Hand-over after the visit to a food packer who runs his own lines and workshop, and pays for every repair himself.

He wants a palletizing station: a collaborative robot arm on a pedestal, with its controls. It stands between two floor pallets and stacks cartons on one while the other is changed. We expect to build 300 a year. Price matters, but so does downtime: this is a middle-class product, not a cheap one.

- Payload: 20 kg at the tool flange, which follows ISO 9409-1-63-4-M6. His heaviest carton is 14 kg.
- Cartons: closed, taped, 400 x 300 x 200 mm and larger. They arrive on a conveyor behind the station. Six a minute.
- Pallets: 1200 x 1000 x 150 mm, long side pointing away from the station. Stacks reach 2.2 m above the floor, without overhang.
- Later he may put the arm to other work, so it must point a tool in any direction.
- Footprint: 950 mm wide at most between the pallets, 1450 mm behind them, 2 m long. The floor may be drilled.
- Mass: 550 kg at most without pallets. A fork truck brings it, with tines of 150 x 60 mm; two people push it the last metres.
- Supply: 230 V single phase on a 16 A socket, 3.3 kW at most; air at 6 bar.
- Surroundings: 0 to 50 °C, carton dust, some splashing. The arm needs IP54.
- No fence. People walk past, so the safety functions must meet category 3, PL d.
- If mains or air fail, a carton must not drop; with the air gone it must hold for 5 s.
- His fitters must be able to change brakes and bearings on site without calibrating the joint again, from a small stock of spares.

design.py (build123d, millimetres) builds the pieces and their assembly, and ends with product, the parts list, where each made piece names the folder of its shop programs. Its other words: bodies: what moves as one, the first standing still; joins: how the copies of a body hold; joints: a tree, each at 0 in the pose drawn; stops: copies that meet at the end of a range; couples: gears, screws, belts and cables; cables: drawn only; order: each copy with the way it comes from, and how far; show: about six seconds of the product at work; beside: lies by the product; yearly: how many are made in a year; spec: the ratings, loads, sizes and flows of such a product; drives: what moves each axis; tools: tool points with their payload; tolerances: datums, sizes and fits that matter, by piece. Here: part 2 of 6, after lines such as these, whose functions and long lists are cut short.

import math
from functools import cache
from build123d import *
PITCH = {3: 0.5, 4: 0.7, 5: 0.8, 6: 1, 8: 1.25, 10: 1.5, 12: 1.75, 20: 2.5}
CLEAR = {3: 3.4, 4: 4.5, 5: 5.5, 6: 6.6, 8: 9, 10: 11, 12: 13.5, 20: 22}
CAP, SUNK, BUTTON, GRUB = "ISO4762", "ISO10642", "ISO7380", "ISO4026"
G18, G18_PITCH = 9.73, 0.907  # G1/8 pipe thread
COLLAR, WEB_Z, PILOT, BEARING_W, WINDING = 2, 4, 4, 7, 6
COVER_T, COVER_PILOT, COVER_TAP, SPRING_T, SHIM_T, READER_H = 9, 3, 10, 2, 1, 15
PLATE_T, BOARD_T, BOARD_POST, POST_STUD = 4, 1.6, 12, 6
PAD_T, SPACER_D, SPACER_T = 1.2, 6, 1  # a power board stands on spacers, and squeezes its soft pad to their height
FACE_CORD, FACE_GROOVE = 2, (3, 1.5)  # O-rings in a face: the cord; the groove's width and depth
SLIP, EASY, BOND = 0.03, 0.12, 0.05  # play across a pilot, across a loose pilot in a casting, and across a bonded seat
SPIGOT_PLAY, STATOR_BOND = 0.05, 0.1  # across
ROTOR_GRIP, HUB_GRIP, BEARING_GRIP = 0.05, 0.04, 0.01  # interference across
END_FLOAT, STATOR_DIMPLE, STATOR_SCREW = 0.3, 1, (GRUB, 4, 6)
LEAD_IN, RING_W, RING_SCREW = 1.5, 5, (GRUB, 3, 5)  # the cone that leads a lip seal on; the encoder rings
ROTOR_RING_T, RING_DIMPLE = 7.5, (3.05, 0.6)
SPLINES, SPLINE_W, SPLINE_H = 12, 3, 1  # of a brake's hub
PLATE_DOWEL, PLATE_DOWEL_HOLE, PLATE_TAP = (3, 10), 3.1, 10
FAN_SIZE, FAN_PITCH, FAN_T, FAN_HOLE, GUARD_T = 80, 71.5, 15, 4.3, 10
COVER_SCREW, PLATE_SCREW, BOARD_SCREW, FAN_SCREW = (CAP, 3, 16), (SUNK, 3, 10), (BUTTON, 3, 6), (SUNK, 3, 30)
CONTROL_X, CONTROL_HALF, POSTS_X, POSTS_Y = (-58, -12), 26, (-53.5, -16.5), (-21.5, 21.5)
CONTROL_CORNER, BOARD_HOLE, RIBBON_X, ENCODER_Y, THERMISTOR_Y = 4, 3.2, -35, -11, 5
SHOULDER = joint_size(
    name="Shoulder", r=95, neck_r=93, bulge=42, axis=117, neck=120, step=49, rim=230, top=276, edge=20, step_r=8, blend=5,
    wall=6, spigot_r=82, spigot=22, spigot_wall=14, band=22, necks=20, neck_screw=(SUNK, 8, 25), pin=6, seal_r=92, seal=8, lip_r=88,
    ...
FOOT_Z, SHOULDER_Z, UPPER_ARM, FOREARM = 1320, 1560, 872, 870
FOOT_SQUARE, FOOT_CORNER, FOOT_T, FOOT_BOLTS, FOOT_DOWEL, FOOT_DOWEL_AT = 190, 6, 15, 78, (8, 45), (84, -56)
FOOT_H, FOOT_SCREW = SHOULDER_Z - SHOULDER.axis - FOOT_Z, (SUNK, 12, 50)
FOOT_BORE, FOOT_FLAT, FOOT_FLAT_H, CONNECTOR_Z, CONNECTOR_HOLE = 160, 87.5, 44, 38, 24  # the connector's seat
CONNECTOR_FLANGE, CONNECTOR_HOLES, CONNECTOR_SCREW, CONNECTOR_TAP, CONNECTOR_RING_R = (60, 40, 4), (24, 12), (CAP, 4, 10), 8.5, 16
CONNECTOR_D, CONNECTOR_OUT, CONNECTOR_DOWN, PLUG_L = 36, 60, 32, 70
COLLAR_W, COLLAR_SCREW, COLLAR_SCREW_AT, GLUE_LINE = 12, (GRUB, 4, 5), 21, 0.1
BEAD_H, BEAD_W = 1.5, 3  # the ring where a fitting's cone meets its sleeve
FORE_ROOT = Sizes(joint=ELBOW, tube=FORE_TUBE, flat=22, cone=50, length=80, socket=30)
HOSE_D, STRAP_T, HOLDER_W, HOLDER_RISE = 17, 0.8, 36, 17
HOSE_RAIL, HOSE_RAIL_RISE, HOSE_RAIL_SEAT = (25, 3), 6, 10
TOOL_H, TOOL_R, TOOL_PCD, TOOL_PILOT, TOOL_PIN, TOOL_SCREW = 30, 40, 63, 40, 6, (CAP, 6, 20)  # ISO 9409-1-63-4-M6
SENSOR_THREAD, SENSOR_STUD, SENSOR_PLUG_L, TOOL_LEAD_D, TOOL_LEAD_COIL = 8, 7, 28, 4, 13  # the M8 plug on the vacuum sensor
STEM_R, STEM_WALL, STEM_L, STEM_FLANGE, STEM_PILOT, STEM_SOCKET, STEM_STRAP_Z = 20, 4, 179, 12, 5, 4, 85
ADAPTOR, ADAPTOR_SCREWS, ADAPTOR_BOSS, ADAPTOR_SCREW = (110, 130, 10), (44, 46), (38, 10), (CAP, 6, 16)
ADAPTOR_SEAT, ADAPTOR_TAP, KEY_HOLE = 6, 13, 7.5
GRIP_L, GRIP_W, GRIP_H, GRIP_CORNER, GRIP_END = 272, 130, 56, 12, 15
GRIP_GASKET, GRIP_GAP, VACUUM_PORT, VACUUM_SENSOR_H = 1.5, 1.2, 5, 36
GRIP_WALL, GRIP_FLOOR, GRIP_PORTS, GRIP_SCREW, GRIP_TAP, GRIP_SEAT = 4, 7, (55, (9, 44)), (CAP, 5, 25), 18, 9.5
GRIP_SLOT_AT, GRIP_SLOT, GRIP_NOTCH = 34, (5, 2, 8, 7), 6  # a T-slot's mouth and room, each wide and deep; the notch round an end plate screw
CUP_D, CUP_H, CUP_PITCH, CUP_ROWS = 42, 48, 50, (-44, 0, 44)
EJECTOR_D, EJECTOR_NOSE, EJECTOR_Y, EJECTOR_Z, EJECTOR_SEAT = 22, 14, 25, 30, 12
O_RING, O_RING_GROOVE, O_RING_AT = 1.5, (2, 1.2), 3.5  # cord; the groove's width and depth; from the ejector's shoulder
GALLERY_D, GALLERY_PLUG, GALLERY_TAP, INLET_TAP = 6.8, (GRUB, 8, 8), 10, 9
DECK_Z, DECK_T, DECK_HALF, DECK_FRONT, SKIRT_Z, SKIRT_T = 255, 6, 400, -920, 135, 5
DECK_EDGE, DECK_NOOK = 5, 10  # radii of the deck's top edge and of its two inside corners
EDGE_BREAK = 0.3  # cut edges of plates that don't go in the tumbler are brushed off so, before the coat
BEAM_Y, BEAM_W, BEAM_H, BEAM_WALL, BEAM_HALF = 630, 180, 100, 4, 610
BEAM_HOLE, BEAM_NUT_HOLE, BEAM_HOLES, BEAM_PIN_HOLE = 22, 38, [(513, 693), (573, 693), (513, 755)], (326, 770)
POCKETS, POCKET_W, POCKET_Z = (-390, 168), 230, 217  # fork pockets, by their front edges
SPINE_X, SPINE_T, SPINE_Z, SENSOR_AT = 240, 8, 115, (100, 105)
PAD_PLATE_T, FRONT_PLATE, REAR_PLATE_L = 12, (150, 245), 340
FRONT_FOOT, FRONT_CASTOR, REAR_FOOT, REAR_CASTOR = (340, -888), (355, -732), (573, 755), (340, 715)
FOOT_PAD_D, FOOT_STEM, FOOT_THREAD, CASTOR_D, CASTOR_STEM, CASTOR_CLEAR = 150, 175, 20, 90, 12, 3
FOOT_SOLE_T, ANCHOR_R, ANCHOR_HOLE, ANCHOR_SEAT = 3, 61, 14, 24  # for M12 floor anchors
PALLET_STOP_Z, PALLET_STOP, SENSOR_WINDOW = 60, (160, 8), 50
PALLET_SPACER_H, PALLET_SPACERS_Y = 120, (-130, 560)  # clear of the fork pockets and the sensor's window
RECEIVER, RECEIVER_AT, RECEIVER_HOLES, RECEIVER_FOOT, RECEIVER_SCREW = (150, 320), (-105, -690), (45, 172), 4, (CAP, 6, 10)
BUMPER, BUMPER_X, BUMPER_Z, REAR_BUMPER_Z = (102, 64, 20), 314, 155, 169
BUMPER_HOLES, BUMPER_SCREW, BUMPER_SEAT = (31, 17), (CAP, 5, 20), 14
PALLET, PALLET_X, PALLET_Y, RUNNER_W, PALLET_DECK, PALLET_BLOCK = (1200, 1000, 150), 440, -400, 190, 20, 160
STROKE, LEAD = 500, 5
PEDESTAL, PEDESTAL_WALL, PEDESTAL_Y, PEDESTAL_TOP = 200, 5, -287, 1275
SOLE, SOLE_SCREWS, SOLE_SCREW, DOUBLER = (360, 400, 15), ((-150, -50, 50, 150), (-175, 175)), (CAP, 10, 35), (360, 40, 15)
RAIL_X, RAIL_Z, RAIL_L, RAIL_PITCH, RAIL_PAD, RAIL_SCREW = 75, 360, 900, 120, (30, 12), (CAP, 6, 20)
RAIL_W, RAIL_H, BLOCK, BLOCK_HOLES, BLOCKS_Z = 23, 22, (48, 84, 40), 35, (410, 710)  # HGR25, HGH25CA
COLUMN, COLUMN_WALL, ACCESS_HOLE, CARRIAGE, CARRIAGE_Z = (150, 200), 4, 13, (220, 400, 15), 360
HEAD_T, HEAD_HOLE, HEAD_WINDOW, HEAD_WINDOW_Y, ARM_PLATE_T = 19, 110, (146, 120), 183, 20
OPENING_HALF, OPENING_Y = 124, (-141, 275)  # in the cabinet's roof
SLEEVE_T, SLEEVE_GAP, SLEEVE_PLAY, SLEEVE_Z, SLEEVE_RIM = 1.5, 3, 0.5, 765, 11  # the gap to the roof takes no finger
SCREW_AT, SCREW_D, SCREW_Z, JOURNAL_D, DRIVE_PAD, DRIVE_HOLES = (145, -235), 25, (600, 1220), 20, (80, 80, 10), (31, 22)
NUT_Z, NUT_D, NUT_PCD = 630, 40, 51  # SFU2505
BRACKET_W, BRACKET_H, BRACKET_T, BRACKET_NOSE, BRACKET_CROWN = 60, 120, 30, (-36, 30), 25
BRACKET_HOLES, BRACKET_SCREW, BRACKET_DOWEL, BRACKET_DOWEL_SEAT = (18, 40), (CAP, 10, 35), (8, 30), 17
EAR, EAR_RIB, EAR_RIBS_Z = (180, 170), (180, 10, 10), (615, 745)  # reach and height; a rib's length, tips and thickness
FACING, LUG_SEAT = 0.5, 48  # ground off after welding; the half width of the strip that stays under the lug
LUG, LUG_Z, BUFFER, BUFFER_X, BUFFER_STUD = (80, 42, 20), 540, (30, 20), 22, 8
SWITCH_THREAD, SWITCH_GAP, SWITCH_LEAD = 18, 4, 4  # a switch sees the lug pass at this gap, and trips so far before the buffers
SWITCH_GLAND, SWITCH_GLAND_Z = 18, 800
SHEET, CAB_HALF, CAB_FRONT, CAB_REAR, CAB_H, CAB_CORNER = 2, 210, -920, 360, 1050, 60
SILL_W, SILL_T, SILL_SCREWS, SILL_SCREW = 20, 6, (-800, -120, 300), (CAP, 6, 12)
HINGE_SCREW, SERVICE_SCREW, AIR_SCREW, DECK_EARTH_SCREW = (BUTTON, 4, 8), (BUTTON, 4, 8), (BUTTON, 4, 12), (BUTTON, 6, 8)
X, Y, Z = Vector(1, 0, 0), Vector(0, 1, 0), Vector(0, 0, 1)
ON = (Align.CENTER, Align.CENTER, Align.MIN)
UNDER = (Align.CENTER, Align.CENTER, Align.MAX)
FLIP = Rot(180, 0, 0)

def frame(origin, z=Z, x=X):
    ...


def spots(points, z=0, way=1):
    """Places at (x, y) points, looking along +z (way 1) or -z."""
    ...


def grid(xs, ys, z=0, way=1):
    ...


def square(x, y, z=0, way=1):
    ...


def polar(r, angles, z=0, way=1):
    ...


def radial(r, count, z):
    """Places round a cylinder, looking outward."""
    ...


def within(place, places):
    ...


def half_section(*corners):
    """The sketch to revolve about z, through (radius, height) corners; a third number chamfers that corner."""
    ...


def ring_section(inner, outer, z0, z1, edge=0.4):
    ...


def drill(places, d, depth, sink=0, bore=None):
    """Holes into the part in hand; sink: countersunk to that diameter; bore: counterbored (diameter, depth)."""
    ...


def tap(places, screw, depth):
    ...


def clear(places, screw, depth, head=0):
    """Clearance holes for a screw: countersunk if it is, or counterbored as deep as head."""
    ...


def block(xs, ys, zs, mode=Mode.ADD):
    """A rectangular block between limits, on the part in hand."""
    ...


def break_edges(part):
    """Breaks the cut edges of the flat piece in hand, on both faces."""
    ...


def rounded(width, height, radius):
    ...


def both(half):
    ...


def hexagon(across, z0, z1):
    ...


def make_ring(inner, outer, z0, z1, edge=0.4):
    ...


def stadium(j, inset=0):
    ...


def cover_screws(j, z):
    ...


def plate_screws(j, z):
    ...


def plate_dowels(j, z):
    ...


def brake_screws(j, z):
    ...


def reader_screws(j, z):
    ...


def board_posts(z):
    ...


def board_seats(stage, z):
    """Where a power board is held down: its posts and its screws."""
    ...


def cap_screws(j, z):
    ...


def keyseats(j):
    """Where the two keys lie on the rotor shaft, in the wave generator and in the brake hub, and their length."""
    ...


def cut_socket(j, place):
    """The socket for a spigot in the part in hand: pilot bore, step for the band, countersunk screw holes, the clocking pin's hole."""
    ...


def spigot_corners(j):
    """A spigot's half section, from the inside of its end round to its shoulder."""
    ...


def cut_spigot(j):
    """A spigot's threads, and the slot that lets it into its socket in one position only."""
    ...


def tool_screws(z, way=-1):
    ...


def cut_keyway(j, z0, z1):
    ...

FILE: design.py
def stator_screw(j, r):
    """Its tip stands in the stator's dimple: it clocks the leads while the bond cures, and backs the bond up both ways."""
    return frame((r, 0, j.stator + j.stack / 2), X, Z)


def make_stator(j):
    """Bonded with epoxy that cures at 120 C, so the carrier squeezes the bond at every working temperature.."""
    with BuildPart() as part:
        bore, core, coil, z0, z1 = j.rotor_r + 0.5, j.stator_r - STATOR_BOND / 2, j.stator_r - 3, j.stator, j.stator + j.stack
        revolve(half_section((bore, z0), (bore + 2, z0), (bore + 2, z0 - WINDING, 2), (coil, z0 - WINDING, 2), (coil, z0), (core, z0, 0.5),
                             (core, z1, 0.5), (coil, z1), (coil, z1 + WINDING, 2), (bore + 2, z1 + WINDING, 2), (bore + 2, z1), (bore, z1)), Axis.Z)
        drill([stator_screw(j, j.stator_r)], STATOR_SCREW[1] + 0.1, STATOR_DIMPLE)
    return part.part


def make_rotor(j):
    return make_ring(j.rotor_seat_r - ROTOR_GRIP / 2, j.rotor_r, j.stator, j.stator + j.stack, 0.5)


def make_rotor_shaft(j):
    """Its nose holds the inner seal, which runs on the cable tube and keeps the grease out of the bore. Brake hub and encoder ring slide on its tail.."""
    with BuildPart() as part:
        end, shoulder, collar, tail = j.encoder + RING_W, j.front_bearing + BEARING_W, j.rotor_seat_r + 2.5, j.hub_r - SLIP / 2
        hub, journal, (seal_r, seal_w) = j.hub_r + HUB_GRIP / 2, j.shaft_r + BEARING_GRIP / 2, j.inner_seal
        revolve(half_section((seal_r, j.nose, 0.3), (hub, j.nose, 0.5), (hub, j.gear_end), ((j.hub_r + j.shaft_r) / 2, j.gear_end),
                             (journal, j.gear_end + LEAD_IN), (journal, shoulder), (j.rotor_seat_r, shoulder),
                             (j.rotor_seat_r, shoulder + 3), (collar, shoulder + 3, 0.3), (collar, j.stator, 0.3), (j.rotor_seat_r, j.stator),
                             (j.rotor_seat_r, j.rear_bearing, 0.5), (journal, j.rear_bearing), (journal, j.brake + 1, 0.2), (tail, j.brake + 1),
                             (tail, end, 0.5), (j.bore_r, end), (j.bore_r, j.nose + seal_w), (seal_r, j.nose + seal_w)), Axis.Z)
        places, length = keyseats(j)
        with BuildSketch(*[Plane(p).offset(1) for p in places]):
            SlotOverall(length, j.key)
        extrude(amount=-1 - 0.6 * j.key, mode=Mode.SUBTRACT)
        drill([rotor_ring_screw(j, j.hub_r)], *RING_DIMPLE)
    return part.part


def make_key(j):
    """DIN 6885 A."""
    with BuildPart() as part:
        with BuildSketch(Plane.XY.offset(-0.6 * j.key)):
            SlotOverall(keyseats(j)[1] - 0.1, j.key - 0.01)
        extrude(amount=j.key)
    return part.part


def rotor_bearings(j):
    return [Pos(0, 0, j.front_bearing), Pos(0, 0, j.rear_bearing)]


def ball_track(j, play):
    """The row of balls between a bearing's rings, as a ridge on the inner one."""
    land, middle = j.shaft_r + 1.9 + 4 * play, BEARING_W / 2
    return (land, 0), (land, middle - 1.5 + 2 * play), (j.shaft_r + 3.4 + play, middle), (land, middle + 1.5 - 2 * play), (land, BEARING_W)


def make_bearing_inner(j):
    with BuildPart() as part:
        revolve(half_section((j.shaft_r, 0, 0.3), *ball_track(j, 0), (j.shaft_r, BEARING_W, 0.3)), Axis.Z)
    return part.part


def make_bearing_outer(j):
    with BuildPart() as part:
        revolve(half_section((j.bearing_r, 0, 0.3), *ball_track(j, 0.05), (j.bearing_r, BEARING_W, 0.3)), Axis.Z)
    return part.part


def make_lip_seal(inner, outer, back, width, way=1):
    """Its lip opens along +z (way 1) or -z, toward the grease."""
    t = min(1.5, (outer - inner) / 4)
    with BuildPart() as part:
        corners = ((outer, 0, t / 4), (outer, width, t / 4), (outer - t, width), (outer - t, t), (inner + 1.3 * t, t), (inner + t, width - 0.7 * t),
                   (inner, width - t), (inner, width - 1.7 * t), (inner + t / 2, 0))
        revolve(half_section(*[(r, back + way * z, *edge) for r, z, *edge in corners]), Axis.Z)
    return part.part


def make_shaft_seal(j):
    return make_lip_seal(j.shaft_r, j.bearing_r, j.floor + j.shaft_seal, j.shaft_seal, -1)


def make_inner_seal(j):
    r, width = j.inner_seal
    return make_lip_seal(j.tube_r, r, j.nose + width, width, -1)


def make_bearing_shim(j):
    """Fills the bearing's bore: it leads the wave washer's force into the narrow outer ring, and bridges the seal.."""
    with BuildPart() as part:
        with BuildSketch(Plane.XY.offset(j.shim)):
            Circle(j.bearing_r - 0.15)
            Circle(j.bearing_r - 3.5, mode=Mode.SUBTRACT)
        extrude(amount=SHIM_T)
    return part.part


def make_wave_spring(j):
    return make_ring(j.bearing_r - 3.5, j.bearing_r - 1.2, j.shim + SHIM_T, j.shim + SHIM_T + SPRING_T, 0.2)


def make_motor_cover(j):
    """A step round the wave washer takes the wave generator's thrust. Two cheeks reach past the brake: they carry the board plate and draw its heat.."""
    with BuildPart() as part:
        pilot, lip, outer = j.stator_r - SLIP / 2, j.bearing_r - 3.8, j.carrier_r - 0.3
        stop, pocket = j.shim + SHIM_T + END_FLOAT, j.shim + SHIM_T + SPRING_T
        revolve(half_section((j.bearing_r, j.rear_bearing, 0.5), (pilot, j.rear_bearing, 0.5), (pilot, j.cover), (outer, j.cover, 0.3),
                             (outer, j.plate, 0.3), (j.stator_r, j.plate, 0.3), (j.stator_r, j.brake), (lip, j.brake, 0.3), (lip, pocket),
                             (j.bearing_r - 1, pocket), (j.bearing_r - 1, stop), (j.bearing_r, stop)), Axis.Z)
        block(both(j.carrier_r), both(j.cheek), (j.brake, j.plate), Mode.SUBTRACT)
        with BuildSketch(Plane.XY.offset(j.rear_bearing)), Locations((-j.carrier_r, 0)):
            SlotCenterToCenter(2 * (j.carrier_r - j.stator_r), j.lead_way)
        extrude(amount=COVER_PILOT + COVER_T, mode=Mode.SUBTRACT)
        clear(cover_screws(j, j.brake), COVER_SCREW, COVER_T)
        tap(brake_screws(j, j.brake), j.brake_screw, COVER_T + COVER_PILOT)
        tap(plate_screws(j, j.plate), PLATE_SCREW, PLATE_TAP)
        drill(plate_dowels(j, j.plate), PLATE_DOWEL[0], PLATE_DOWEL[1] - PLATE_T + 1)
    return part.part


def make_brake(j):
    with BuildPart() as part:
        bore, slot, top = j.brake_hub_r + SPLINE_H + 0.5, j.brake_screw_r - j.brake_d, j.brake + j.brake_h
        revolve(half_section((bore, j.brake), (j.brake_r, j.brake, 0.5), (j.brake_r, top, 0.5), (bore, top), (bore, j.brake + 6.2), (slot, j.brake + 6.2),
                             (slot, j.brake + 2.8), (bore, j.brake + 2.8)), Axis.Z)
        clear(brake_screws(j, top), j.brake_screw, j.brake_h)
    return part.part


def brake_splines(j, play):
    with BuildSketch() as splines:
        Circle(j.brake_hub_r + play)
        with PolarLocations(j.brake_hub_r, SPLINES):
            Rectangle(2 * (SPLINE_H + play), SPLINE_W + 2 * play)
    return splines.sketch


def make_brake_hub(j):
    with BuildPart() as part:
        extrude(Plane.XY.offset(j.brake + 1) * brake_splines(j, 0), j.brake_h)
        drill(spots([(0, 0)], j.brake + 1, -1), 2 * j.hub_r, j.brake_h, sink=2 * j.hub_r + 0.8)
        cut_keyway(j, j.brake, j.encoder)
    return part.part


def make_brake_disc(j):
    """It floats on the hub's splines, so the rotor's end float doesn't press it on the brake.."""
    with BuildPart() as part:
        with BuildSketch(Plane.XY.offset(j.brake + 3)):
            Circle(j.brake_screw_r - j.brake_d - 0.5)
            add(brake_splines(j, SLIP), mode=Mode.SUBTRACT)
        extrude(amount=3)
    return part.part


def rotor_ring_screw(j, r):
    return frame((r, 0, j.encoder + RING_W / 2), X, Z)


def make_rotor_ring(j):
    """Held by a set screw in the shaft's dimple: it comes off for work on brake and bearings, and goes back at the same angle.."""
    with BuildPart() as part:
        revolve(ring_section(j.hub_r, j.hub_r + ROTOR_RING_T, j.encoder, j.encoder + RING_W), Axis.Z)
        tap([rotor_ring_screw(j, j.hub_r + ROTOR_RING_T)], RING_SCREW, ROTOR_RING_T + 1)
    return part.part


def ring_screw(j, r):
    return frame((-r, 0, j.tail + RING_W / 2), -X, Z)


def make_output_ring(j):
    """Held by a set screw in the tube's dimple, so the output flange can be drawn again.
    It tells the rotor's turns apart; after a repair the joint's zero comes from the rotor's ring."""
    with BuildPart() as part:
        bore, outer = j.tail_r + SLIP / 2, j.hub_r + 3
        revolve(half_section((bore, j.tail), (outer, j.tail, 0.3), (outer, j.tail + RING_W, 0.3), (bore, j.tail + RING_W)), Axis.Z)
        tap([ring_screw(j, outer)], RING_SCREW, outer - bore + 1)
    return part.part


def make_reader(j):
    with BuildPart() as part:
        low, step = j.tail, j.tail + RING_W + 0.5
        revolve(half_section((j.hub_r + 4, low), (j.reader_r, low), (j.reader_r, j.plate), (j.tube_r + 2.5, j.plate), (j.tube_r + 2.5, step),
                             (j.hub_r + 4, step)), Axis.Z)
        tap(reader_screws(j, j.plate), PLATE_SCREW, 7.5)
    return part.part


def pin_reliefs(stage):
    return [Pos((x0 + x1) / 2, 0) * rounded(x1 - x0, 2 * half, 3) for x0, x1, half in stage.reliefs]


def make_board_plate(j):
    """Heat sink of the power board, dowelled on the motor cover's cheeks."""
    top = j.plate + PLATE_T
    with BuildPart() as part:
        with BuildSketch(Plane.XY.offset(j.plate)):
            add(stadium(j, j.wall + 2.5))
            with Locations((j.stage.front + j.r, 0), (j.stage.back - j.r, 0)):
                RectangleRounded(2 * j.r, 0.8 * j.r, 5, mode=Mode.SUBTRACT)
            for relief in pin_reliefs(j.stage):
                add(relief, mode=Mode.SUBTRACT)
        extrude(amount=PLATE_T)
        drill(spots([(0, 0)], top), 2 * j.tail_r + 3, PLATE_T)
        drill(plate_dowels(j, top), PLATE_DOWEL_HOLE, PLATE_T)
        clear(plate_screws(j, top) + reader_screws(j, top), PLATE_SCREW, PLATE_T)
        tap(board_seats(j.stage, top), BOARD_SCREW, PLATE_T)
        tap(cap_screws(j, top), j.cap_screw, PLATE_T)
    return part.part


def make_tail_bush(j):
    return make_ring(j.tail_r + 0.04, j.tail_r + 1.52, j.plate, j.plate + PLATE_T, 0.3)


def make_cable_bush(j):
    """Keeps the twisting bundle off the edges at both ends of a cable tube.."""
    with BuildPart() as part:
        seat = j.tube_r - j.tube_wall + 0.04
        revolve(half_section((seat - 0.9, -6), (seat, -6, 0.3), (seat, 0), (j.tail_r - 0.1, 0), (j.tail_r - 0.1, 1.5, 0.3), (seat - 0.9, 1.5, 0.7)), Axis.Z)
    return part.part


def cable_bushes(j):
    return [Pos(0, 0, WEB_Z) * FLIP, Pos(0, 0, j.plate + PLATE_T)]


def stage_outline(stage, corner):
    with BuildSketch() as outline:
        with Locations(((stage.back + stage.front) / 2, 0)):
            RectangleRounded(stage.front - stage.back, 2 * stage.half, corner)
        Circle(stage.hole_r, mode=Mode.SUBTRACT)
    return outline.sketch


def make_power_board(stage):
    with BuildPart() as part:
        extrude(stage_outline(stage, stage.corner), BOARD_T)
        drill(board_seats(stage, BOARD_T), BOARD_HOLE, BOARD_T)
    return part.part


def make_thermal_pad(stage):
    """Gap filler of 30 Shore 00."""
    with BuildPart() as part:
        with BuildSketch():
            add(stage_outline(stage, stage.corner - 3))
            for relief in pin_reliefs(stage):
                add(relief, mode=Mode.SUBTRACT)
        extrude(amount=PAD_T)
        drill(board_seats(stage, PAD_T), SPACER_D + 0.2, PAD_T)
    return part.part


def make_control_board():
    with BuildPart() as part:
        with BuildSketch(), Locations((sum(CONTROL_X) / 2, 0)):
            RectangleRounded(CONTROL_X[1] - CONTROL_X[0], 2 * CONTROL_HALF, CONTROL_CORNER)
        extrude(amount=BOARD_T)
        drill(board_posts(BOARD_T), BOARD_HOLE, BOARD_T)
    return part.part


def make_fan(size, thick, pitch, hole):
    """An axial fan, from z = 0 down."""
    with BuildPart() as part:
        with BuildSketch():
            RectangleRounded(size, size, 4)
            Circle(size / 2 - 2, mode=Mode.SUBTRACT)
            Circle(size / 5)
        extrude(amount=-thick)
        with Locations((0, 0, -thick)):
            Box(size - 2, 3, 2, align=ON)
            Box(3, size - 2, 2, align=ON)
        with Locations((0, 0, 1 - thick / 2)), PolarLocations(size / 3 - 2, 7):
            Box(size / 3 - 2, 0.8 * thick, 1, rotation=(35, 0, 0))
        drill(square(pitch / 2, pitch / 2), hole, thick)
    return part.part


def make_fan_guard():
    with BuildPart() as part:
        with BuildSketch():
            RectangleRounded(FAN_SIZE, FAN_SIZE, 3)
            Circle(FAN_SIZE / 2 - 3, mode=Mode.SUBTRACT)
        extrude(amount=GUARD_T)
        with BuildSketch(Plane.XY.offset(GUARD_T)):
            for r in (33, 27, 21):
                Circle(r)
                Circle(r - 2.5, mode=Mode.SUBTRACT)
            Circle(15)
            for angle in (45, -45):
                Rectangle(FAN_SIZE - 2, 3, rotation=angle)
        extrude(amount=-2)
        clear(square(FAN_PITCH / 2, FAN_PITCH / 2, GUARD_T), FAN_SCREW, GUARD_T)
    return part.part


# ================================================================ links
def foot_screws(z):
    return square(FOOT_BOLTS, FOOT_BOLTS, z)


def foot_dowels(z):
    return spots([FOOT_DOWEL_AT, (-FOOT_DOWEL_AT[0], -FOOT_DOWEL_AT[1])], z)


FOOT_SOCKET = frame((0, 0, FOOT_H), Z, -X)
FOOT_CONNECTOR = frame((0, FOOT_FLAT, CONNECTOR_Z), Y, X)
CONNECTOR_MOUTH = frame((0, CONNECTOR_DOWN, CONNECTOR_OUT), Y, X)


def connector_screws(z):
    return square(*CONNECTOR_HOLES, z)


def make_arm_foot():
    j = SHOULDER
    with BuildPart() as part:
        with BuildSketch():
            RectangleRounded(FOOT_SQUARE, FOOT_SQUARE, FOOT_CORNER)
        extrude(amount=FOOT_T)
        Cylinder(j.neck_r, FOOT_H, align=ON)
        drill(spots([(0, 0)], FOOT_H), FOOT_BORE, FOOT_H)
        cut_socket(j, FOOT_SOCKET)
        clear(foot_screws(FOOT_T), FOOT_SCREW, FOOT_T)
        drill(foot_dowels(FOOT_T), FOOT_DOWEL[0] + BOND, FOOT_T)
        block(both(j.neck_r), (FOOT_FLAT, j.neck_r), [CONNECTOR_Z + z for z in both(FOOT_FLAT_H / 2)], Mode.SUBTRACT)
        drill([FOOT_CONNECTOR], CONNECTOR_HOLE, FOOT_FLAT - FOOT_BORE / 2 + 2)
        tap(within(FOOT_CONNECTOR, connector_screws(0)), CONNECTOR_SCREW, CONNECTOR_TAP)
    return part.part


def make_foot_connector():
    """An angled socket on a sealed flange, whose four screws clock it: its mouth looks down into the column's sleeve.."""
    r, pilot, (width, height, thick), (groove, deep) = CONNECTOR_D / 2, CONNECTOR_HOLE / 2 - 0.2, CONNECTOR_FLANGE, FACE_GROOVE
    with BuildPart() as part:
        extrude(rounded(width, height, 4), thick)
        revolve(half_section((0, -6), (pilot, -6, 0.7), (pilot, 0), (r, 0), (r, CONNECTOR_OUT + r, 4), (0, CONNECTOR_OUT + r)), Axis.Z)
        drill(spots([(0, 0)], -6, -1), CONNECTOR_HOLE - 5, 14)
        revolve(ring_section(CONNECTOR_RING_R - groove / 2, CONNECTOR_RING_R + groove / 2, -1, deep, 0.1), Axis.Z, mode=Mode.SUBTRACT)
        clear(connector_screws(thick), CONNECTOR_SCREW, thick)
        with Locations(CONNECTOR_MOUTH):
            Cylinder(r - 1, CONNECTOR_DOWN, align=UNDER)
        drill([CONNECTOR_MOUTH], CONNECTOR_D - 8, 12)
    return part.part


def make_arm_plug():
    """On the arm cable, with its coupling nut and its cord grip."""
    r = CONNECTOR_D / 2
    with BuildPart() as part:
        revolve(half_section((0, -11.5), (r - 4.05, -11.5, 0.5), (r - 4.05, 0), (r, 0, 0.5), (r, 18), (r - 2, 20), (r - 2, PLUG_L, 2), (0, PLUG_L)), Axis.Z)
    return part.part


def collar_screws(f, r):
    return radial(r, 4, f.length - COLLAR_SCREW_AT)


def sleeve_corners(f):
    """A link fitting's half section from the end of its cone, over bead and collar and down the tube's socket."""
    t, seat, collar = f.tube, f.length - f.socket, f.length - COLLAR_W
    bead = ((t.sleeve_r + BEAD_H, f.cone), (t.sleeve_r + BEAD_H, f.cone + BEAD_W), (t.sleeve_r, f.cone + 2 * BEAD_W))
    return (*bead, (t.sleeve_r, collar - 5), (t.collar_r, collar), (t.collar_r, f.length, 1), (t.r + GLUE_LINE, f.length, 0.5),
            (t.r + GLUE_LINE, seat), (t.r - t.wall - 1, seat), (t.r - t.wall - 1, seat - 3))


def make_link_fitting(f):
    """Joins a carbon tube to a housing's neck."""
    j = f.joint
    with BuildPart() as part:
        inside = j.spigot_r - j.spigot_wall
        corners = sleeve_corners(f)
        if inside < corners[-1][0]:  # a spigot narrower than the tube: the bore opens toward the tube
            corners = (*corners[:-1], (corners[-1][0], f.cone))
        revolve(half_section(*spigot_corners(j), (j.neck_r, 0, 0.5), (j.neck_r, f.flat), *corners, (inside, f.flat + 2)), Axis.Z)
        cut_spigot(j)
        tap(collar_screws(f, f.tube.sleeve_r), COLLAR_SCREW, f.tube.sleeve_r - f.tube.r + 1)
    return part.part


def make_forearm_socket():
    """The forearm's rear fitting, which takes J4's output flange."""
    f, j = FORE_ROOT, FORE_ROOT.joint
    with BuildPart() as part:
        revolve(half_section((j.spigot_r - 1, 0), (j.neck_r, 0), (j.neck_r, f.flat + 3), *sleeve_corners(f), (j.spigot_r - 3, j.spigot + 4),
                             (j.spigot_r - 1, j.spigot + 4)), Axis.Z)
        cut_socket(j, FLIP)
        tap(collar_screws(f, f.tube.sleeve_r), COLLAR_SCREW, f.tube.sleeve_r - f.tube.r + 1)
    return part.part


def make_link_tube(tube, length):
    return make_ring(tube.r - tube.wall, tube.r, 0, length, 0.5)


def make_strap(r, width):
    with BuildPart() as part:
        revolve(half_section((r, -width / 2), (r + STRAP_T, -width / 2), (r + STRAP_T, width / 2), (r, width / 2)), Axis.Z)
    return part.part


def make_hose_holder(r, width, railed=True):
    """Sits on a tube of radius r, at +x; the strap runs through its foot, and the hose rail ends in its +z face."""
    half, (rail_w, rail_t), end = min(HOLDER_W, 1.2 * r) / 2, HOSE_RAIL, width / 2 + 2
    with BuildPart() as part:
        with BuildSketch() as outline:
            with Locations((r - 6, 0)):
                Rectangle(HOLDER_RISE + 19, 2 * half, align=(Align.MIN, Align.CENTER))
            fillet(outline.vertices().group_by(Axis.X)[-1], 3 if railed else half - 1)
        extrude(amount=end, both=True)
        Cylinder(r, width + 4, mode=Mode.SUBTRACT)
        Cylinder(r + STRAP_T, width, mode=Mode.SUBTRACT)
        drill(spots([(r + HOLDER_RISE, 0)], end), HOSE_D + 1, width + 4)
        if railed:
            block([r + HOSE_RAIL_RISE + x for x in both(rail_t / 2 + 0.1)], both(rail_w / 2 + 0.3), (end - HOSE_RAIL_SEAT - 0.2, end), Mode.SUBTRACT)
    return part.part


def hose_rail_length(straps, width):
    return straps[1] - straps[0] - width - 4 + 2 * HOSE_RAIL_SEAT


def make_hose_rail(straps, width):
    """Lies under the hose, from holder to holder."""
    with BuildPart() as part:
        Box(HOSE_RAIL[1], HOSE_RAIL[0], hose_rail_length(straps, width))
    return part.part


# ================================================================ gripper
def make_stem_flange():
    """Mates with ISO 9409-1-63-4-M6; z = 0 is the tool face."""
    with BuildPart() as part:
        pilot, socket, bore = (TOOL_PILOT - SLIP) / 2, STEM_R + 0.1, STEM_R - STEM_WALL
        revolve(half_section((bore, STEM_PILOT, 0.5), (pilot, STEM_PILOT, 0.5), (pilot, 0), (TOOL_R, 0, 0.5), (TOOL_R, -STEM_FLANGE, 1), (socket, -STEM_FLANGE),
                             (socket, STEM_SOCKET - STEM_FLANGE), (bore, STEM_SOCKET - STEM_FLANGE)), Axis.Z)
        clear(tool_screws(-STEM_FLANGE), TOOL_SCREW, STEM_FLANGE)
        drill(polar(TOOL_PCD / 2, [0]), TOOL_PIN + BOND, STEM_FLANGE)
    return part.part


def make_stem():
    with BuildPart() as part:
        with BuildSketch():
            Circle(STEM_R)
            Circle(STEM_R - STEM_WALL, mode=Mode.SUBTRACT)
        extrude(amount=STEM_L)
    return part.part


def adaptor_screws(z):
    return square(*ADAPTOR_SCREWS, z)


def make_adaptor():
    (length, width, thick), (boss_r, boss_h) = ADAPTOR, ADAPTOR_BOSS
    with BuildPart() as part:
        with BuildSketch():
            RectangleRounded(length, width, 4)
        extrude(amount=thick)
        Cylinder(boss_r, thick + boss_h, align=ON)
        drill(spots([(0, 0)], thick + boss_h), 2 * (STEM_R - STEM_WALL), thick + boss_h, bore=(2 * STEM_R + 0.2, STEM_SOCKET))
        clear(adaptor_screws(thick), ADAPTOR_SCREW, thick, head=thick - ADAPTOR_SEAT)
        drill(tool_screws(thick + boss_h, 1), KEY_HOLE, thick + boss_h)  # for the key of the tool screws
    return part.part


def gripper_ports(z=0, way=1):
    """Screw ports in the gripper's section, whose x is across and y is up."""
    return grid(both(GRIP_PORTS[0]), GRIP_PORTS[1], z, way)


def gripper_outline():
    with BuildSketch() as outline:
        Rectangle(GRIP_W, GRIP_H, align=(Align.CENTER, Align.MIN))
        fillet(outline.vertices().group_by(Axis.Y)[-1], GRIP_CORNER)
        fillet(outline.vertices().group_by(Axis.Y)[0], 2)
    return outline.sketch


def gripper_chamber():
    with BuildSketch() as chamber:
        with Locations((0, GRIP_FLOOR)):
            Rectangle(GRIP_W - 2 * GRIP_WALL, GRIP_H - GRIP_FLOOR - GRIP_WALL, align=(Align.CENTER, Align.MIN))
        with Locations((-GRIP_W / 2, GRIP_H), (GRIP_W / 2, GRIP_H)):
            Rectangle(50, 34, mode=Mode.SUBTRACT)
            Rectangle(GRIP_W - 2 * GRIP_SLOT_AT + GRIP_SLOT[2] + 6, 2 * GRIP_SLOT[3] + 6, mode=Mode.SUBTRACT)
        with Locations((-GRIP_W / 2, 0), (GRIP_W / 2, 0)):
            Rectangle(30, 28, mode=Mode.SUBTRACT)
        fillet(chamber.vertices(), 2)
    return chamber.sketch


def gripper_section():
    with BuildSketch() as section:
        add(gripper_outline())
        add(gripper_chamber(), mode=Mode.SUBTRACT)
        with Locations((-GRIP_W / 2, 20), (GRIP_W / 2, 20)):
            Circle(1.5, mode=Mode.SUBTRACT)
        mouth, lip, room, depth = GRIP_SLOT
        with Locations([(x, GRIP_H - depth) for x in both(GRIP_SLOT_AT)]):
            Rectangle(mouth, depth, align=(Align.CENTER, Align.MIN), mode=Mode.SUBTRACT)
            RectangleRounded(room, depth - lip, 0.8, align=(Align.CENTER, Align.MIN), mode=Mode.SUBTRACT)
        with Locations(gripper_ports()):
            Circle((GRIP_SCREW[1] - PITCH[GRIP_SCREW[1]]) / 2, mode=Mode.SUBTRACT)
    return section.sketch


def gripper_end(side):
    """The frame of the body's section at one end, looking outward."""
    return frame((side * GRIP_L / 2, 0, 0), X * side, Y * side)


def cups():
    return grid([(k - 2.5) * CUP_PITCH for k in range(6)], CUP_ROWS, 0, -1)


def make_gripper_body():
    with BuildPart() as part:
        extrude(Plane.YZ * gripper_section(), GRIP_L / 2, both=True)
        drill(cups(), G18, GRIP_FLOOR + 0.5)
        tap(adaptor_screws(GRIP_H), ADAPTOR_SCREW, ADAPTOR_TAP)
        for side in (-1, 1):
            tap(within(gripper_end(side), gripper_ports()), GRIP_SCREW, GRIP_TAP)
        drill(spots([(0, 0)], GRIP_H), VACUUM_PORT, GRIP_WALL)  # M5
    return part.part


def make_gripper_gasket():
    with BuildPart() as part:
        extrude(gripper_outline(), GRIP_GASKET)
        drill(ejector_seats(GRIP_GASKET), EJECTOR_NOSE + 1, GRIP_GASKET)
        clear(gripper_ports(GRIP_GASKET), GRIP_SCREW, GRIP_GASKET)
    return part.part


def ejector_seats(z, way=1):
    return grid(both(EJECTOR_Y), [EJECTOR_Z], z, way)


GRIP_INLET = frame((0, GRIP_H, GRIP_END / 2), Y, X)
GALLERY = frame((GRIP_W / 2, EJECTOR_Z, GRIP_END / 2), X, Y)


def corner_notches():
    """Round an end plate's screws, open to both edges."""
    size, away = 4 * GRIP_NOTCH + 6, GRIP_NOTCH + 3
    centres = [(side * (GRIP_PORTS[0] + away), y + up * away) for side in (1, -1) for y, up in zip(GRIP_PORTS[1], (-1, 1))]
    return [Pos(*centre, GRIP_SEAT) * rounded(size, size, GRIP_NOTCH) for centre in centres]


def make_end_plate(inlet):
    """The inlet plate feeds both ejectors through a cross gallery; the other lets their exhaust out."""
    with BuildPart() as part:
        extrude(gripper_outline(), GRIP_END)
        for notch in corner_notches():
            extrude(notch, GRIP_END - GRIP_SEAT, mode=Mode.SUBTRACT)
        clear(gripper_ports(GRIP_SEAT), GRIP_SCREW, GRIP_SEAT)
        drill(ejector_seats(0, -1), EJECTOR_NOSE, EJECTOR_SEAT if inlet else GRIP_END, sink=EJECTOR_NOSE + 1)
        if inlet:
            drill([GALLERY], GALLERY_D, GRIP_W / 2 + EJECTOR_Y - 4)
            tap([GALLERY], GALLERY_PLUG, GALLERY_TAP)
            drill([GRIP_INLET], GALLERY_D, GRIP_H - EJECTOR_Z)
            drill([GRIP_INLET], G18, INLET_TAP)
    return part.part


def make_ejector():
    """Multi-stage cartridge along z: air in at the low end, suction ports at the side, exhaust at the high end.."""
    with BuildPart() as part:
        nose, end = EJECTOR_NOSE / 2 - SLIP, GRIP_L / 2
        revolve(half_section((1.5, -end - 6), (nose, -end - 6, 0.5), (nose, -end), (EJECTOR_D / 2, -end), (EJECTOR_D / 2, end), (nose, end),
                             (nose, end + 6, 0.5), (4.5, end + 6), (4.5, -end + 40), (1.5, -end + 20)), Axis.Z)
        width, depth = O_RING_GROOVE
        for z in both(end + O_RING_AT):
            revolve(ring_section(EJECTOR_NOSE / 2 - depth, EJECTOR_NOSE, z - width / 2, z + width / 2, 0.1), Axis.Z, mode=Mode.SUBTRACT)
        drill([frame((EJECTOR_D / 2, 0, z), X, Z) for z in (-80, -50, -20)], 7, EJECTOR_D)
    return part.part


def make_o_ring():
    with BuildPart() as part:
        Torus(EJECTOR_NOSE / 2 - O_RING_GROOVE[1] + O_RING / 2, O_RING / 2)
    return part.part


def make_vacuum_sensor():
    """It stands in the stem's bore.."""
    with BuildPart() as part:
        r, stud, top = VACUUM_PORT / 2, SENSOR_THREAD / 2, VACUUM_SENSOR_H + SENSOR_STUD
        revolve(half_section((0, 4), (1, 4), (1, -GRIP_WALL), (r, -GRIP_WALL), (r, 0), (6, 0), (6, VACUUM_SENSOR_H, 1), (stud, VACUUM_SENSOR_H),
                             (stud, top, 0.5), (0, top)), Axis.Z)
        add(hexagon(14, 5, 11))
    return part.part


def make_sensor_plug():
    """On the tool lead."""
    with BuildPart() as part:
        r, floor = SENSOR_THREAD / 2, SENSOR_STUD + 1
        revolve(half_section((0, floor), (r, floor), (r, 0), (5.5, 0, 0.4), (5.5, 10), (4.5, 11), (4.5, 20), (3, SENSOR_PLUG_L), (0, SENSOR_PLUG_L)), Axis.Z)
    return part.part


def make_cup():
    with BuildPart() as part:
        r = CUP_D / 2
        revolve(half_section((2.5, -6), (G18 / 2, -6), (G18 / 2, 0), (r, 0, 2), (r, 22), (r - 7, 29), (r - 2, 35), (r - 8, 40), (r, CUP_H - 1), (r, CUP_H),
                             (r - 2, CUP_H), (r - 10, 40), (r - 4.5, 35), (r - 9, 29), (r - 3, 21), (r - 3, 6), (2.5, 6)), Axis.Z)
    return part.part


NIPPLE_MOUTH = frame((0, 16, 13), Y)


def make_hose_nipple():
    """Swivel elbow."""
    with BuildPart() as part:
        revolve(half_section((0, -6), (G18 / 2, -6), (G18 / 2, 0), (6.5, 0), (6.5, 21, 2), (0, 21)), Axis.Z)
        add(hexagon(14, 0, 4))
        with Locations(NIPPLE_MOUTH):
            Cylinder(6, 16, align=UNDER)
        drill(spots([(0, 0)], -6, -1), 6, 22)
        drill([NIPPLE_MOUTH], 7, 16)
    return part.part


# ================================================================ base: one weldment
DECK_UNDER, BEAM_REAR, INSIDE_SKIRT = DECK_Z - DECK_T, BEAM_Y + BEAM_W, DECK_HALF - SKIRT_T
SKIRT_H, SIDE_START = DECK_UNDER - SKIRT_Z, DECK_FRONT + SKIRT_T
INNER_RIB, OUTER_RIB = 2 * SPINE_X - SPINE_T, INSIDE_SKIRT - SPINE_X - SPINE_T / 2
RIBS_Y = [y for front in POCKETS for y in (front - SKIRT_T, front + POCKET_W)]
SENSOR_GLAND, DECK_EARTH = (-150, 100), (-100, 280)


def mirrored(points):
    return [(side * x, y) for side in (1, -1) for x, y in points]


def sole_screws(z):
    return within(Pos(0, PEDESTAL_Y, 0), grid(*SOLE_SCREWS, z))


def sill_screws(z, way=1):
    return grid(both(CAB_HALF - SHEET - SILL_W / 2), SILL_SCREWS, z, way)


def receiver_screws(z):
    return within(Pos(*RECEIVER_AT), square(*RECEIVER_HOLES, z))

def make_deck():
    with BuildPart() as part:
        with BuildSketch() as outline:
            half = [(DECK_HALF, DECK_FRONT), (DECK_HALF, BEAM_Y), (BEAM_HALF, BEAM_Y), (BEAM_HALF, BEAM_REAR)]
            Polygon(*half, *[(-x, y) for x, y in reversed(half)], align=None)
            fillet(outline.vertices().group_by(Axis.Y)[1].sort_by(Axis.X)[1:3], DECK_NOOK)
        extrude(amount=DECK_T)
        fillet(part.edges().group_by(Axis.Z)[-1], DECK_EDGE)
        chamfer(part.edges().group_by(Axis.Z)[0], EDGE_BREAK)
        drill(spots(mirrored(BEAM_HOLES), DECK_T), BEAM_HOLE, DECK_T, sink=BEAM_HOLE + 2 * EDGE_BREAK)
        drill(spots(mirrored([BEAM_PIN_HOLE]), DECK_T), 9, DECK_T)
        drill(spots([SENSOR_GLAND], DECK_T), 18, DECK_T)
        tap(spots([DECK_EARTH], DECK_T), DECK_EARTH_SCREW, DECK_T)
        tap(receiver_screws(DECK_T), RECEIVER_SCREW, DECK_T)
        clear(sole_screws(DECK_T), SOLE_SCREW, DECK_T)
        clear(sill_screws(DECK_T), SILL_SCREW, DECK_T)
    return part.part


def bumper_screws(z):
    return grid(both(BUMPER_HOLES[0]), [BUMPER_HOLES[1]], z)


def make_front_skirt():
    with BuildPart() as part:
        block(both(DECK_HALF), (SKIRT_Z, DECK_UNDER), (0, SKIRT_T))
        break_edges(part)
        for x in both(BUMPER_X):
            tap(within(Pos(x, BUMPER_Z, 0), bumper_screws(SKIRT_T)), BUMPER_SCREW, SKIRT_T)
    return part.part


def make_side_skirt():
    """Behind the first fork pocket it reaches down to stop low pallets too, with a window for the sensor."""
    with BuildPart() as part:
        block((SIDE_START, BEAM_Y), (SKIRT_Z, DECK_UNDER), (0, SKIRT_T))
        block((POCKETS[0] + POCKET_W, BEAM_Y), (PALLET_STOP_Z, SKIRT_Z), (0, SKIRT_T))
        drill(spots([SENSOR_AT], SKIRT_T), SENSOR_WINDOW, SKIRT_T)
        with BuildSketch(), Locations([(y + POCKET_W / 2, SKIRT_Z) for y in POCKETS]):
            RectangleRounded(POCKET_W, 2 * (POCKET_Z - SKIRT_Z), 4)
        extrude(amount=SKIRT_T, mode=Mode.SUBTRACT)
        break_edges(part)
    return part.part


def make_spine():
    """Carries the deck across the fork pockets, and a pallet sensor.."""
    with BuildPart() as part:
        with BuildSketch():
            with Locations(((SIDE_START + BEAM_Y) / 2, SKIRT_Z)):
                Rectangle(BEAM_Y - SIDE_START, SKIRT_H, align=(Align.CENTER, Align.MIN))
            with Locations([(y + POCKET_W / 2, SPINE_Z + 30) for y in POCKETS]):
                RectangleRounded(POCKET_W + 60, 60, 20)
            with Locations((SENSOR_AT[0], SKIRT_Z)):
                RectangleRounded(44, 2 * (SKIRT_Z - SENSOR_AT[1] + 22), 10)
            with Locations([(y + POCKET_W / 2, (POCKET_Z + SKIRT_Z + 8) / 2) for y in POCKETS]):
                RectangleRounded(POCKET_W - 20, POCKET_Z - SKIRT_Z - 8, 10, mode=Mode.SUBTRACT)
        extrude(amount=SPINE_T)
        break_edges(part)
        drill(spots([SENSOR_AT], SPINE_T), 18, SPINE_T)  # M18 x 1
    return part.part


def make_rib(length):
    with BuildPart() as part:
        block(both(length / 2), (SKIRT_Z, DECK_UNDER), (0, SKIRT_T))
        break_edges(part)
    return part.part


def make_doubler():
    """Takes the pedestal's screws under the deck.."""
    length, width, thick = DOUBLER
    with BuildPart() as part:
        Box(length, width, thick, align=ON)
        tap(grid(SOLE_SCREWS[0], [0], thick), SOLE_SCREW, thick)
    return part.part


def box_section(width, height, wall):
    with BuildSketch() as section:
        RectangleRounded(width, height, 2 * wall)
        RectangleRounded(width - 2 * wall, height - 2 * wall, wall, mode=Mode.SUBTRACT)
    return section.sketch


def on_beam(points, z, way=1):
    return spots([(x, y - BEAM_Y - BEAM_W / 2) for x, y in mirrored(points)], z, way)


def beam_holes():
    return on_beam(BEAM_HOLES, BEAM_H / 2) + on_beam([*BEAM_HOLES, REAR_CASTOR], -BEAM_H / 2, -1)


def beam_nut_holes():
    return on_beam([REAR_FOOT], -BEAM_H / 2, -1)


def make_rear_beam():
    with BuildPart() as part:
        extrude(Plane.YZ * box_section(BEAM_W, BEAM_H, BEAM_WALL), BEAM_HALF - SKIRT_T, both=True)
        drill(beam_holes(), BEAM_HOLE, BEAM_WALL + 1)
        drill(beam_nut_holes(), BEAM_NUT_HOLE, BEAM_WALL + 1)
    return part.part


REAR_PLATE_Z = DECK_UNDER - BEAM_H - PAD_PLATE_T


def make_beam_cap():
    with BuildPart() as part:
        block(both(BEAM_W / 2), (REAR_PLATE_Z, DECK_UNDER), (0, SKIRT_T))
        tap(within(Pos(0, REAR_BUMPER_Z, 0), bumper_screws(SKIRT_T)), BUMPER_SCREW, SKIRT_T)
    return part.part


def make_foot_plate(xs, ys, foot, castor, anchors=()):
    """The right one, under the frame; the left one is the same, turned over."""
    with BuildPart() as part:
        block(xs, ys, both(PAD_PLATE_T / 2))
        break_edges(part)
        drill(spots([foot], PAD_PLATE_T / 2), CLEAR[FOOT_THREAD], PAD_PLATE_T)
        drill(spots([castor], PAD_PLATE_T / 2), CASTOR_STEM, PAD_PLATE_T)
        if anchors:
            drill(spots(anchors, PAD_PLATE_T / 2), BEAM_HOLE, PAD_PLATE_T)
    return part.part


def make_front_foot_plate():
    return make_foot_plate((DECK_HALF - FRONT_PLATE[0] - 18, DECK_HALF), (DECK_FRONT, DECK_FRONT + FRONT_PLATE[1]), FRONT_FOOT, FRONT_CASTOR)


def make_rear_foot_plate():
    end = BEAM_HALF - SKIRT_T
    return make_foot_plate((end - REAR_PLATE_L, end), (BEAM_Y, BEAM_REAR - 10), REAR_FOOT, REAR_CASTOR, BEAM_HOLES)


def make_pallet_stop():
    width, thick = PALLET_STOP
    with BuildPart() as part:
        block(both(width / 2), (PALLET_STOP_Z, REAR_PLATE_Z), (0, thick))
    return part.part


def make_pallet_spacer():
    """Square tube, upright on a side skirt: it keeps the pallet clear of the shoulder's fan guard."""
    depth = PALLET_X - DECK_HALF
    with BuildPart() as part:
        extrude(box_section(depth, depth, BEAM_WALL), PALLET_SPACER_H)
    return part.part


def make_bumper():
    width, height, thick = BUMPER
    with BuildPart() as part:
        with BuildSketch() as outline:
            Rectangle(width, height)
            fillet(outline.vertices().group_by(Axis.Y)[-1], 12)
            fillet(outline.vertices().group_by(Axis.Y)[0], 2)
        extrude(amount=thick)
        clear(bumper_screws(thick), BUMPER_SCREW, thick, head=thick - BUMPER_SEAT)
    return part.part


def anchor_holes(z):
    return polar(ANCHOR_R, (180, 270), z)


def make_levelling_foot(anchored=False):
    """The rear feet are bolted to the floor: drill and socket reach their pads' holes down through the beam."""
    with BuildPart() as part:
        r, rim = FOOT_PAD_D / 2, FOOT_SOLE_T + 3
        revolve(half_section((0, FOOT_SOLE_T), (r, FOOT_SOLE_T), (r, rim), (16, 21), (FOOT_THREAD / 2, 22), (FOOT_THREAD / 2, FOOT_STEM, 1.5), (0, FOOT_STEM)),
                Axis.Z)
        add(hexagon(30, 34, 48))
        if anchored:
            drill(anchor_holes(21), ANCHOR_HOLE, 21, bore=(ANCHOR_SEAT, 21 - rim))
    return part.part


def make_foot_sole():
    with BuildPart() as part:
        Cylinder(FOOT_PAD_D / 2 - 1, FOOT_SOLE_T, align=ON)
        drill(anchor_holes(FOOT_SOLE_T), ANCHOR_HOLE, FOOT_SOLE_T)
    return part.part


CASTOR_H, CASTOR_TRAIL = SKIRT_Z - PAD_PLATE_T, 28
CASTOR_AXLE = frame((0, CASTOR_TRAIL, CASTOR_D / 2 + CASTOR_CLEAR - CASTOR_H), X, Y)


def make_castor_stem():
    """M12, with the swivel's upper race and its king pin; z = 0 is its seat."""
    with BuildPart() as part:
        r = CASTOR_STEM / 2
        revolve(half_section((0, 26), (r, 26, 1), (r, 0), (34, 0, 2), (34, -8), (10, -8), (10, -18.05), (16, -18.05), (16, -22, 1), (0, -22)), Axis.Z)
    return part.part


def make_castor_fork():
    with BuildPart() as part:
        revolve(ring_section(10.03, 34, -18, -8), Axis.Z)
        low = CASTOR_AXLE.position.Z
        with BuildSketch(Plane.YZ.offset(19), Plane.YZ.offset(-22)):
            Polygon((-24, -16), (CASTOR_TRAIL - 12, low - 10), (CASTOR_TRAIL + 12, low - 10), (CASTOR_TRAIL + 12, low + 20), (24, -16), align=None)
        extrude(amount=3)
        with Locations(CASTOR_AXLE):
            Cylinder(5, 50)
    return part.part


def make_castor_wheel():
    with BuildPart() as part:
        r = CASTOR_D / 2
        revolve(half_section((5.03, -18.8), (12, -18.8), (14, -12), (r - 12, -12), (r - 10, -17), (r, -17, 4), (r, 17, 4), (r - 10, 17), (r - 12, 12),
                             (14, 12), (12, 18.8), (5.03, 18.8)), Axis.Z)
    return part.part


def make_barrel_sensor(d, length):
    """A threaded sensor; it looks along +z from z = 0."""
    with BuildPart() as part:
        revolve(half_section((0, 0), (d / 2, 0, 0.5), (d / 2, -length, 1), (0, -length)), Axis.Z)
    return part.part


RECEIVER_PORT = Pos(RECEIVER_AT[0], RECEIVER_AT[1] + RECEIVER[1] / 3, RECEIVER[0] + 22)


def make_receiver():
    """When the air fails, it keeps the ejectors going for some 9 s, while the carton is set down. It stands on z = 0.."""
    (d, length), (x, y) = RECEIVER, RECEIVER_AT
    with BuildPart() as part:
        with Locations((x, y, d / 2 + 10)):
            Cylinder(d / 2, length, rotation=(90, 0, 0))
        fillet(part.edges().filter_by(GeomType.CIRCLE), d / 4)
        across = [x + v for v in both(RECEIVER_HOLES[0] + 10)]
        for side in both(1):
            saddle = y + side * length / 3
            block(across, (saddle, y + side * (RECEIVER_HOLES[1] + 10)), (0, RECEIVER_FOOT))
            block(across, (saddle, saddle + side * RECEIVER_FOOT), (0, d / 3))
        with Locations(RECEIVER_PORT):
            Cylinder(9, 20, align=UNDER)
        clear(receiver_screws(RECEIVER_FOOT), RECEIVER_SCREW, RECEIVER_FOOT)
    return part.part


def make_pallet():
    width, length, height = PALLET
    window = (length - 3 * PALLET_BLOCK) / 2
    with BuildPart() as part:
        block((0, width), (0, length), (0, height))
        for x0, x1 in ((RUNNER_W, (width - RUNNER_W) / 2), ((width + RUNNER_W) / 2, width - RUNNER_W)):
            block((x0, x1), (0, length), (0, height - PALLET_DECK), Mode.SUBTRACT)
        for y in (PALLET_BLOCK, 2 * PALLET_BLOCK + window):
            block((0, width), (y, y + window), (PALLET_DECK, height - PALLET_DECK), Mode.SUBTRACT)
    return part.part


# ================================================================ lift
SOLE_TOP, PEDESTAL_REAR = DECK_Z + SOLE[2], PEDESTAL_Y + PEDESTAL / 2
RAIL_Y = PEDESTAL_REAR + RAIL_PAD[1]
CARRIAGE_Y, HEAD_TOP = RAIL_Y + BLOCK[2], FOOT_Z - ARM_PLATE_T
HEAD_Z, HOOD_Z = HEAD_TOP - HEAD_T, HEAD_TOP + SLEEVE_T
COLUMN_PLACE = Pos(0, CARRIAGE_Y + CARRIAGE[2] + COLUMN[1] / 2, CARRIAGE_Z)
SLEEVE, SLEEVE_Y = (2 * (OPENING_HALF - SLEEVE_GAP), OPENING_Y[1] - OPENING_Y[0] - 2 * SLEEVE_GAP), sum(OPENING_Y) / 2
DRIVE_FACE = PEDESTAL / 2 + DRIVE_PAD[2]
SCREW_HEIGHT = SCREW_AT[0] - DRIVE_FACE
BEARING_UNITS_Z = (SCREW_Z[0] - 40, SCREW_Z[1] + 12)
DRIVE_SCREW, BLOCK_SCREW, NUT_SCREW, MOTOR_SCREW = (CAP, 6, 20), (CAP, 6, 22), (CAP, 6, 20), (CAP, 6, 16)


def make_sole():
    with BuildPart() as part:
        with BuildSketch():
            RectangleRounded(SOLE[0], SOLE[1], 10)
            Circle(50, mode=Mode.SUBTRACT)
        extrude(amount=SOLE[2])
        clear(grid(*SOLE_SCREWS, SOLE[2]), SOLE_SCREW, SOLE[2])
    return part.part


PEDESTAL_PLACE = Pos(0, PEDESTAL_Y, SOLE_TOP)
SWITCH_SEATS = [frame((0, PEDESTAL_REAR, z), Y) for z in (LUG_Z + SWITCH_LEAD, LUG_Z + LUG[2] + STROKE - SWITCH_LEAD)]
SWITCH_GLAND_SEAT = frame((0, PEDESTAL_Y - PEDESTAL / 2, SWITCH_GLAND_Z), -Y)


def make_pedestal():
    home = PEDESTAL_PLACE.inverse()
    with BuildPart() as part:
        extrude(box_section(PEDESTAL, PEDESTAL, PEDESTAL_WALL), PEDESTAL_TOP - SOLE_TOP)
        drill(within(home, SWITCH_SEATS), SWITCH_THREAD, PEDESTAL_WALL + 1)  # M18 x 1
        drill([home * SWITCH_GLAND_SEAT], SWITCH_GLAND, PEDESTAL_WALL + 1)
    return part.part


def rail_screws(z):
    """Along a rail, whose middle is at y = 0."""
    count = RAIL_L // RAIL_PITCH + 1
    return grid([0], [(k - (count - 1) / 2) * RAIL_PITCH for k in range(count)], z)


def make_rail_pad():
    with BuildPart() as part:
        Box(RAIL_PAD[0], RAIL_L, RAIL_PAD[1], align=UNDER)
        tap(rail_screws(0), RAIL_SCREW, RAIL_PAD[1])
    return part.part


def rail_section(play):
    with BuildSketch(Plane.XZ) as section:
        half = [(RAIL_W / 2, 0), (RAIL_W / 2, 9), (RAIL_W / 2 - 3, 12), (RAIL_W / 2 - 3, 14), (RAIL_W / 2, 17), (RAIL_W / 2, RAIL_H)]
        Polygon(*half, *[(-x, y) for x, y in reversed(half)], align=None)
        if play:
            offset(amount=play, kind=Kind.INTERSECTION)
    return section.sketch


def make_rail():  # every second hole is drawn
    with BuildPart() as part:
        extrude(rail_section(0), RAIL_L / 2, both=True)
        clear(rail_screws(RAIL_H), RAIL_SCREW, RAIL_H, head=9)
    return part.part


def block_screws(z):
    return square(BLOCK_HOLES / 2, BLOCK_HOLES / 2, z)


def make_rail_block():
    width, length, height = BLOCK
    with BuildPart() as part:
        block(both(width / 2), both(length / 2), (5.5, height))
        extrude(rail_section(0.03), length / 2, both=True, mode=Mode.SUBTRACT)
        tap(block_screws(height), BLOCK_SCREW, 9)
    return part.part


def on_pedestal(x, z, y=RAIL_Y):
    """A frame on the lift's guide side: it looks to the rear, with y up."""
    return frame((x, y, z), Y, -X)


def carriage_screws(y):
    return [p for x in both(RAIL_X) for z in BLOCKS_Z for p in within(on_pedestal(x, z, y), block_screws(0))]


def bracket_foot(y):
    return on_pedestal(SCREW_AT[0], NUT_Z + BRACKET_H / 2, y)


def bracket_screws(y):
    return within(bracket_foot(y), square(*BRACKET_HOLES))


def bracket_dowels(y):
    return within(bracket_foot(y), grid(both(BRACKET_HOLES[0]), [0]))


CARRIAGE_PLACE = on_pedestal(0, CARRIAGE_Z, CARRIAGE_Y)


def make_carriage():
    width, height, thick = CARRIAGE
    with BuildPart() as part:
        with BuildSketch():
            RectangleRounded(width, height, 6, align=(Align.CENTER, Align.MIN))
            with Locations((0, height)):
                RectangleRounded(*EAR, 6, align=(Align.MAX, Align.MAX))
        extrude(amount=thick)
        block(both(LUG_SEAT), (0, height), (-FACING, 0))
        clear(within(CARRIAGE_PLACE.inverse(), carriage_screws(CARRIAGE_Y + thick)), BLOCK_SCREW, thick)
        clear(within(CARRIAGE_PLACE.inverse(), bracket_screws(CARRIAGE_Y + thick)), BRACKET_SCREW, thick)
        drill(within(CARRIAGE_PLACE.inverse(), bracket_dowels(CARRIAGE_Y + thick)), BRACKET_DOWEL[0], thick)
    return part.part
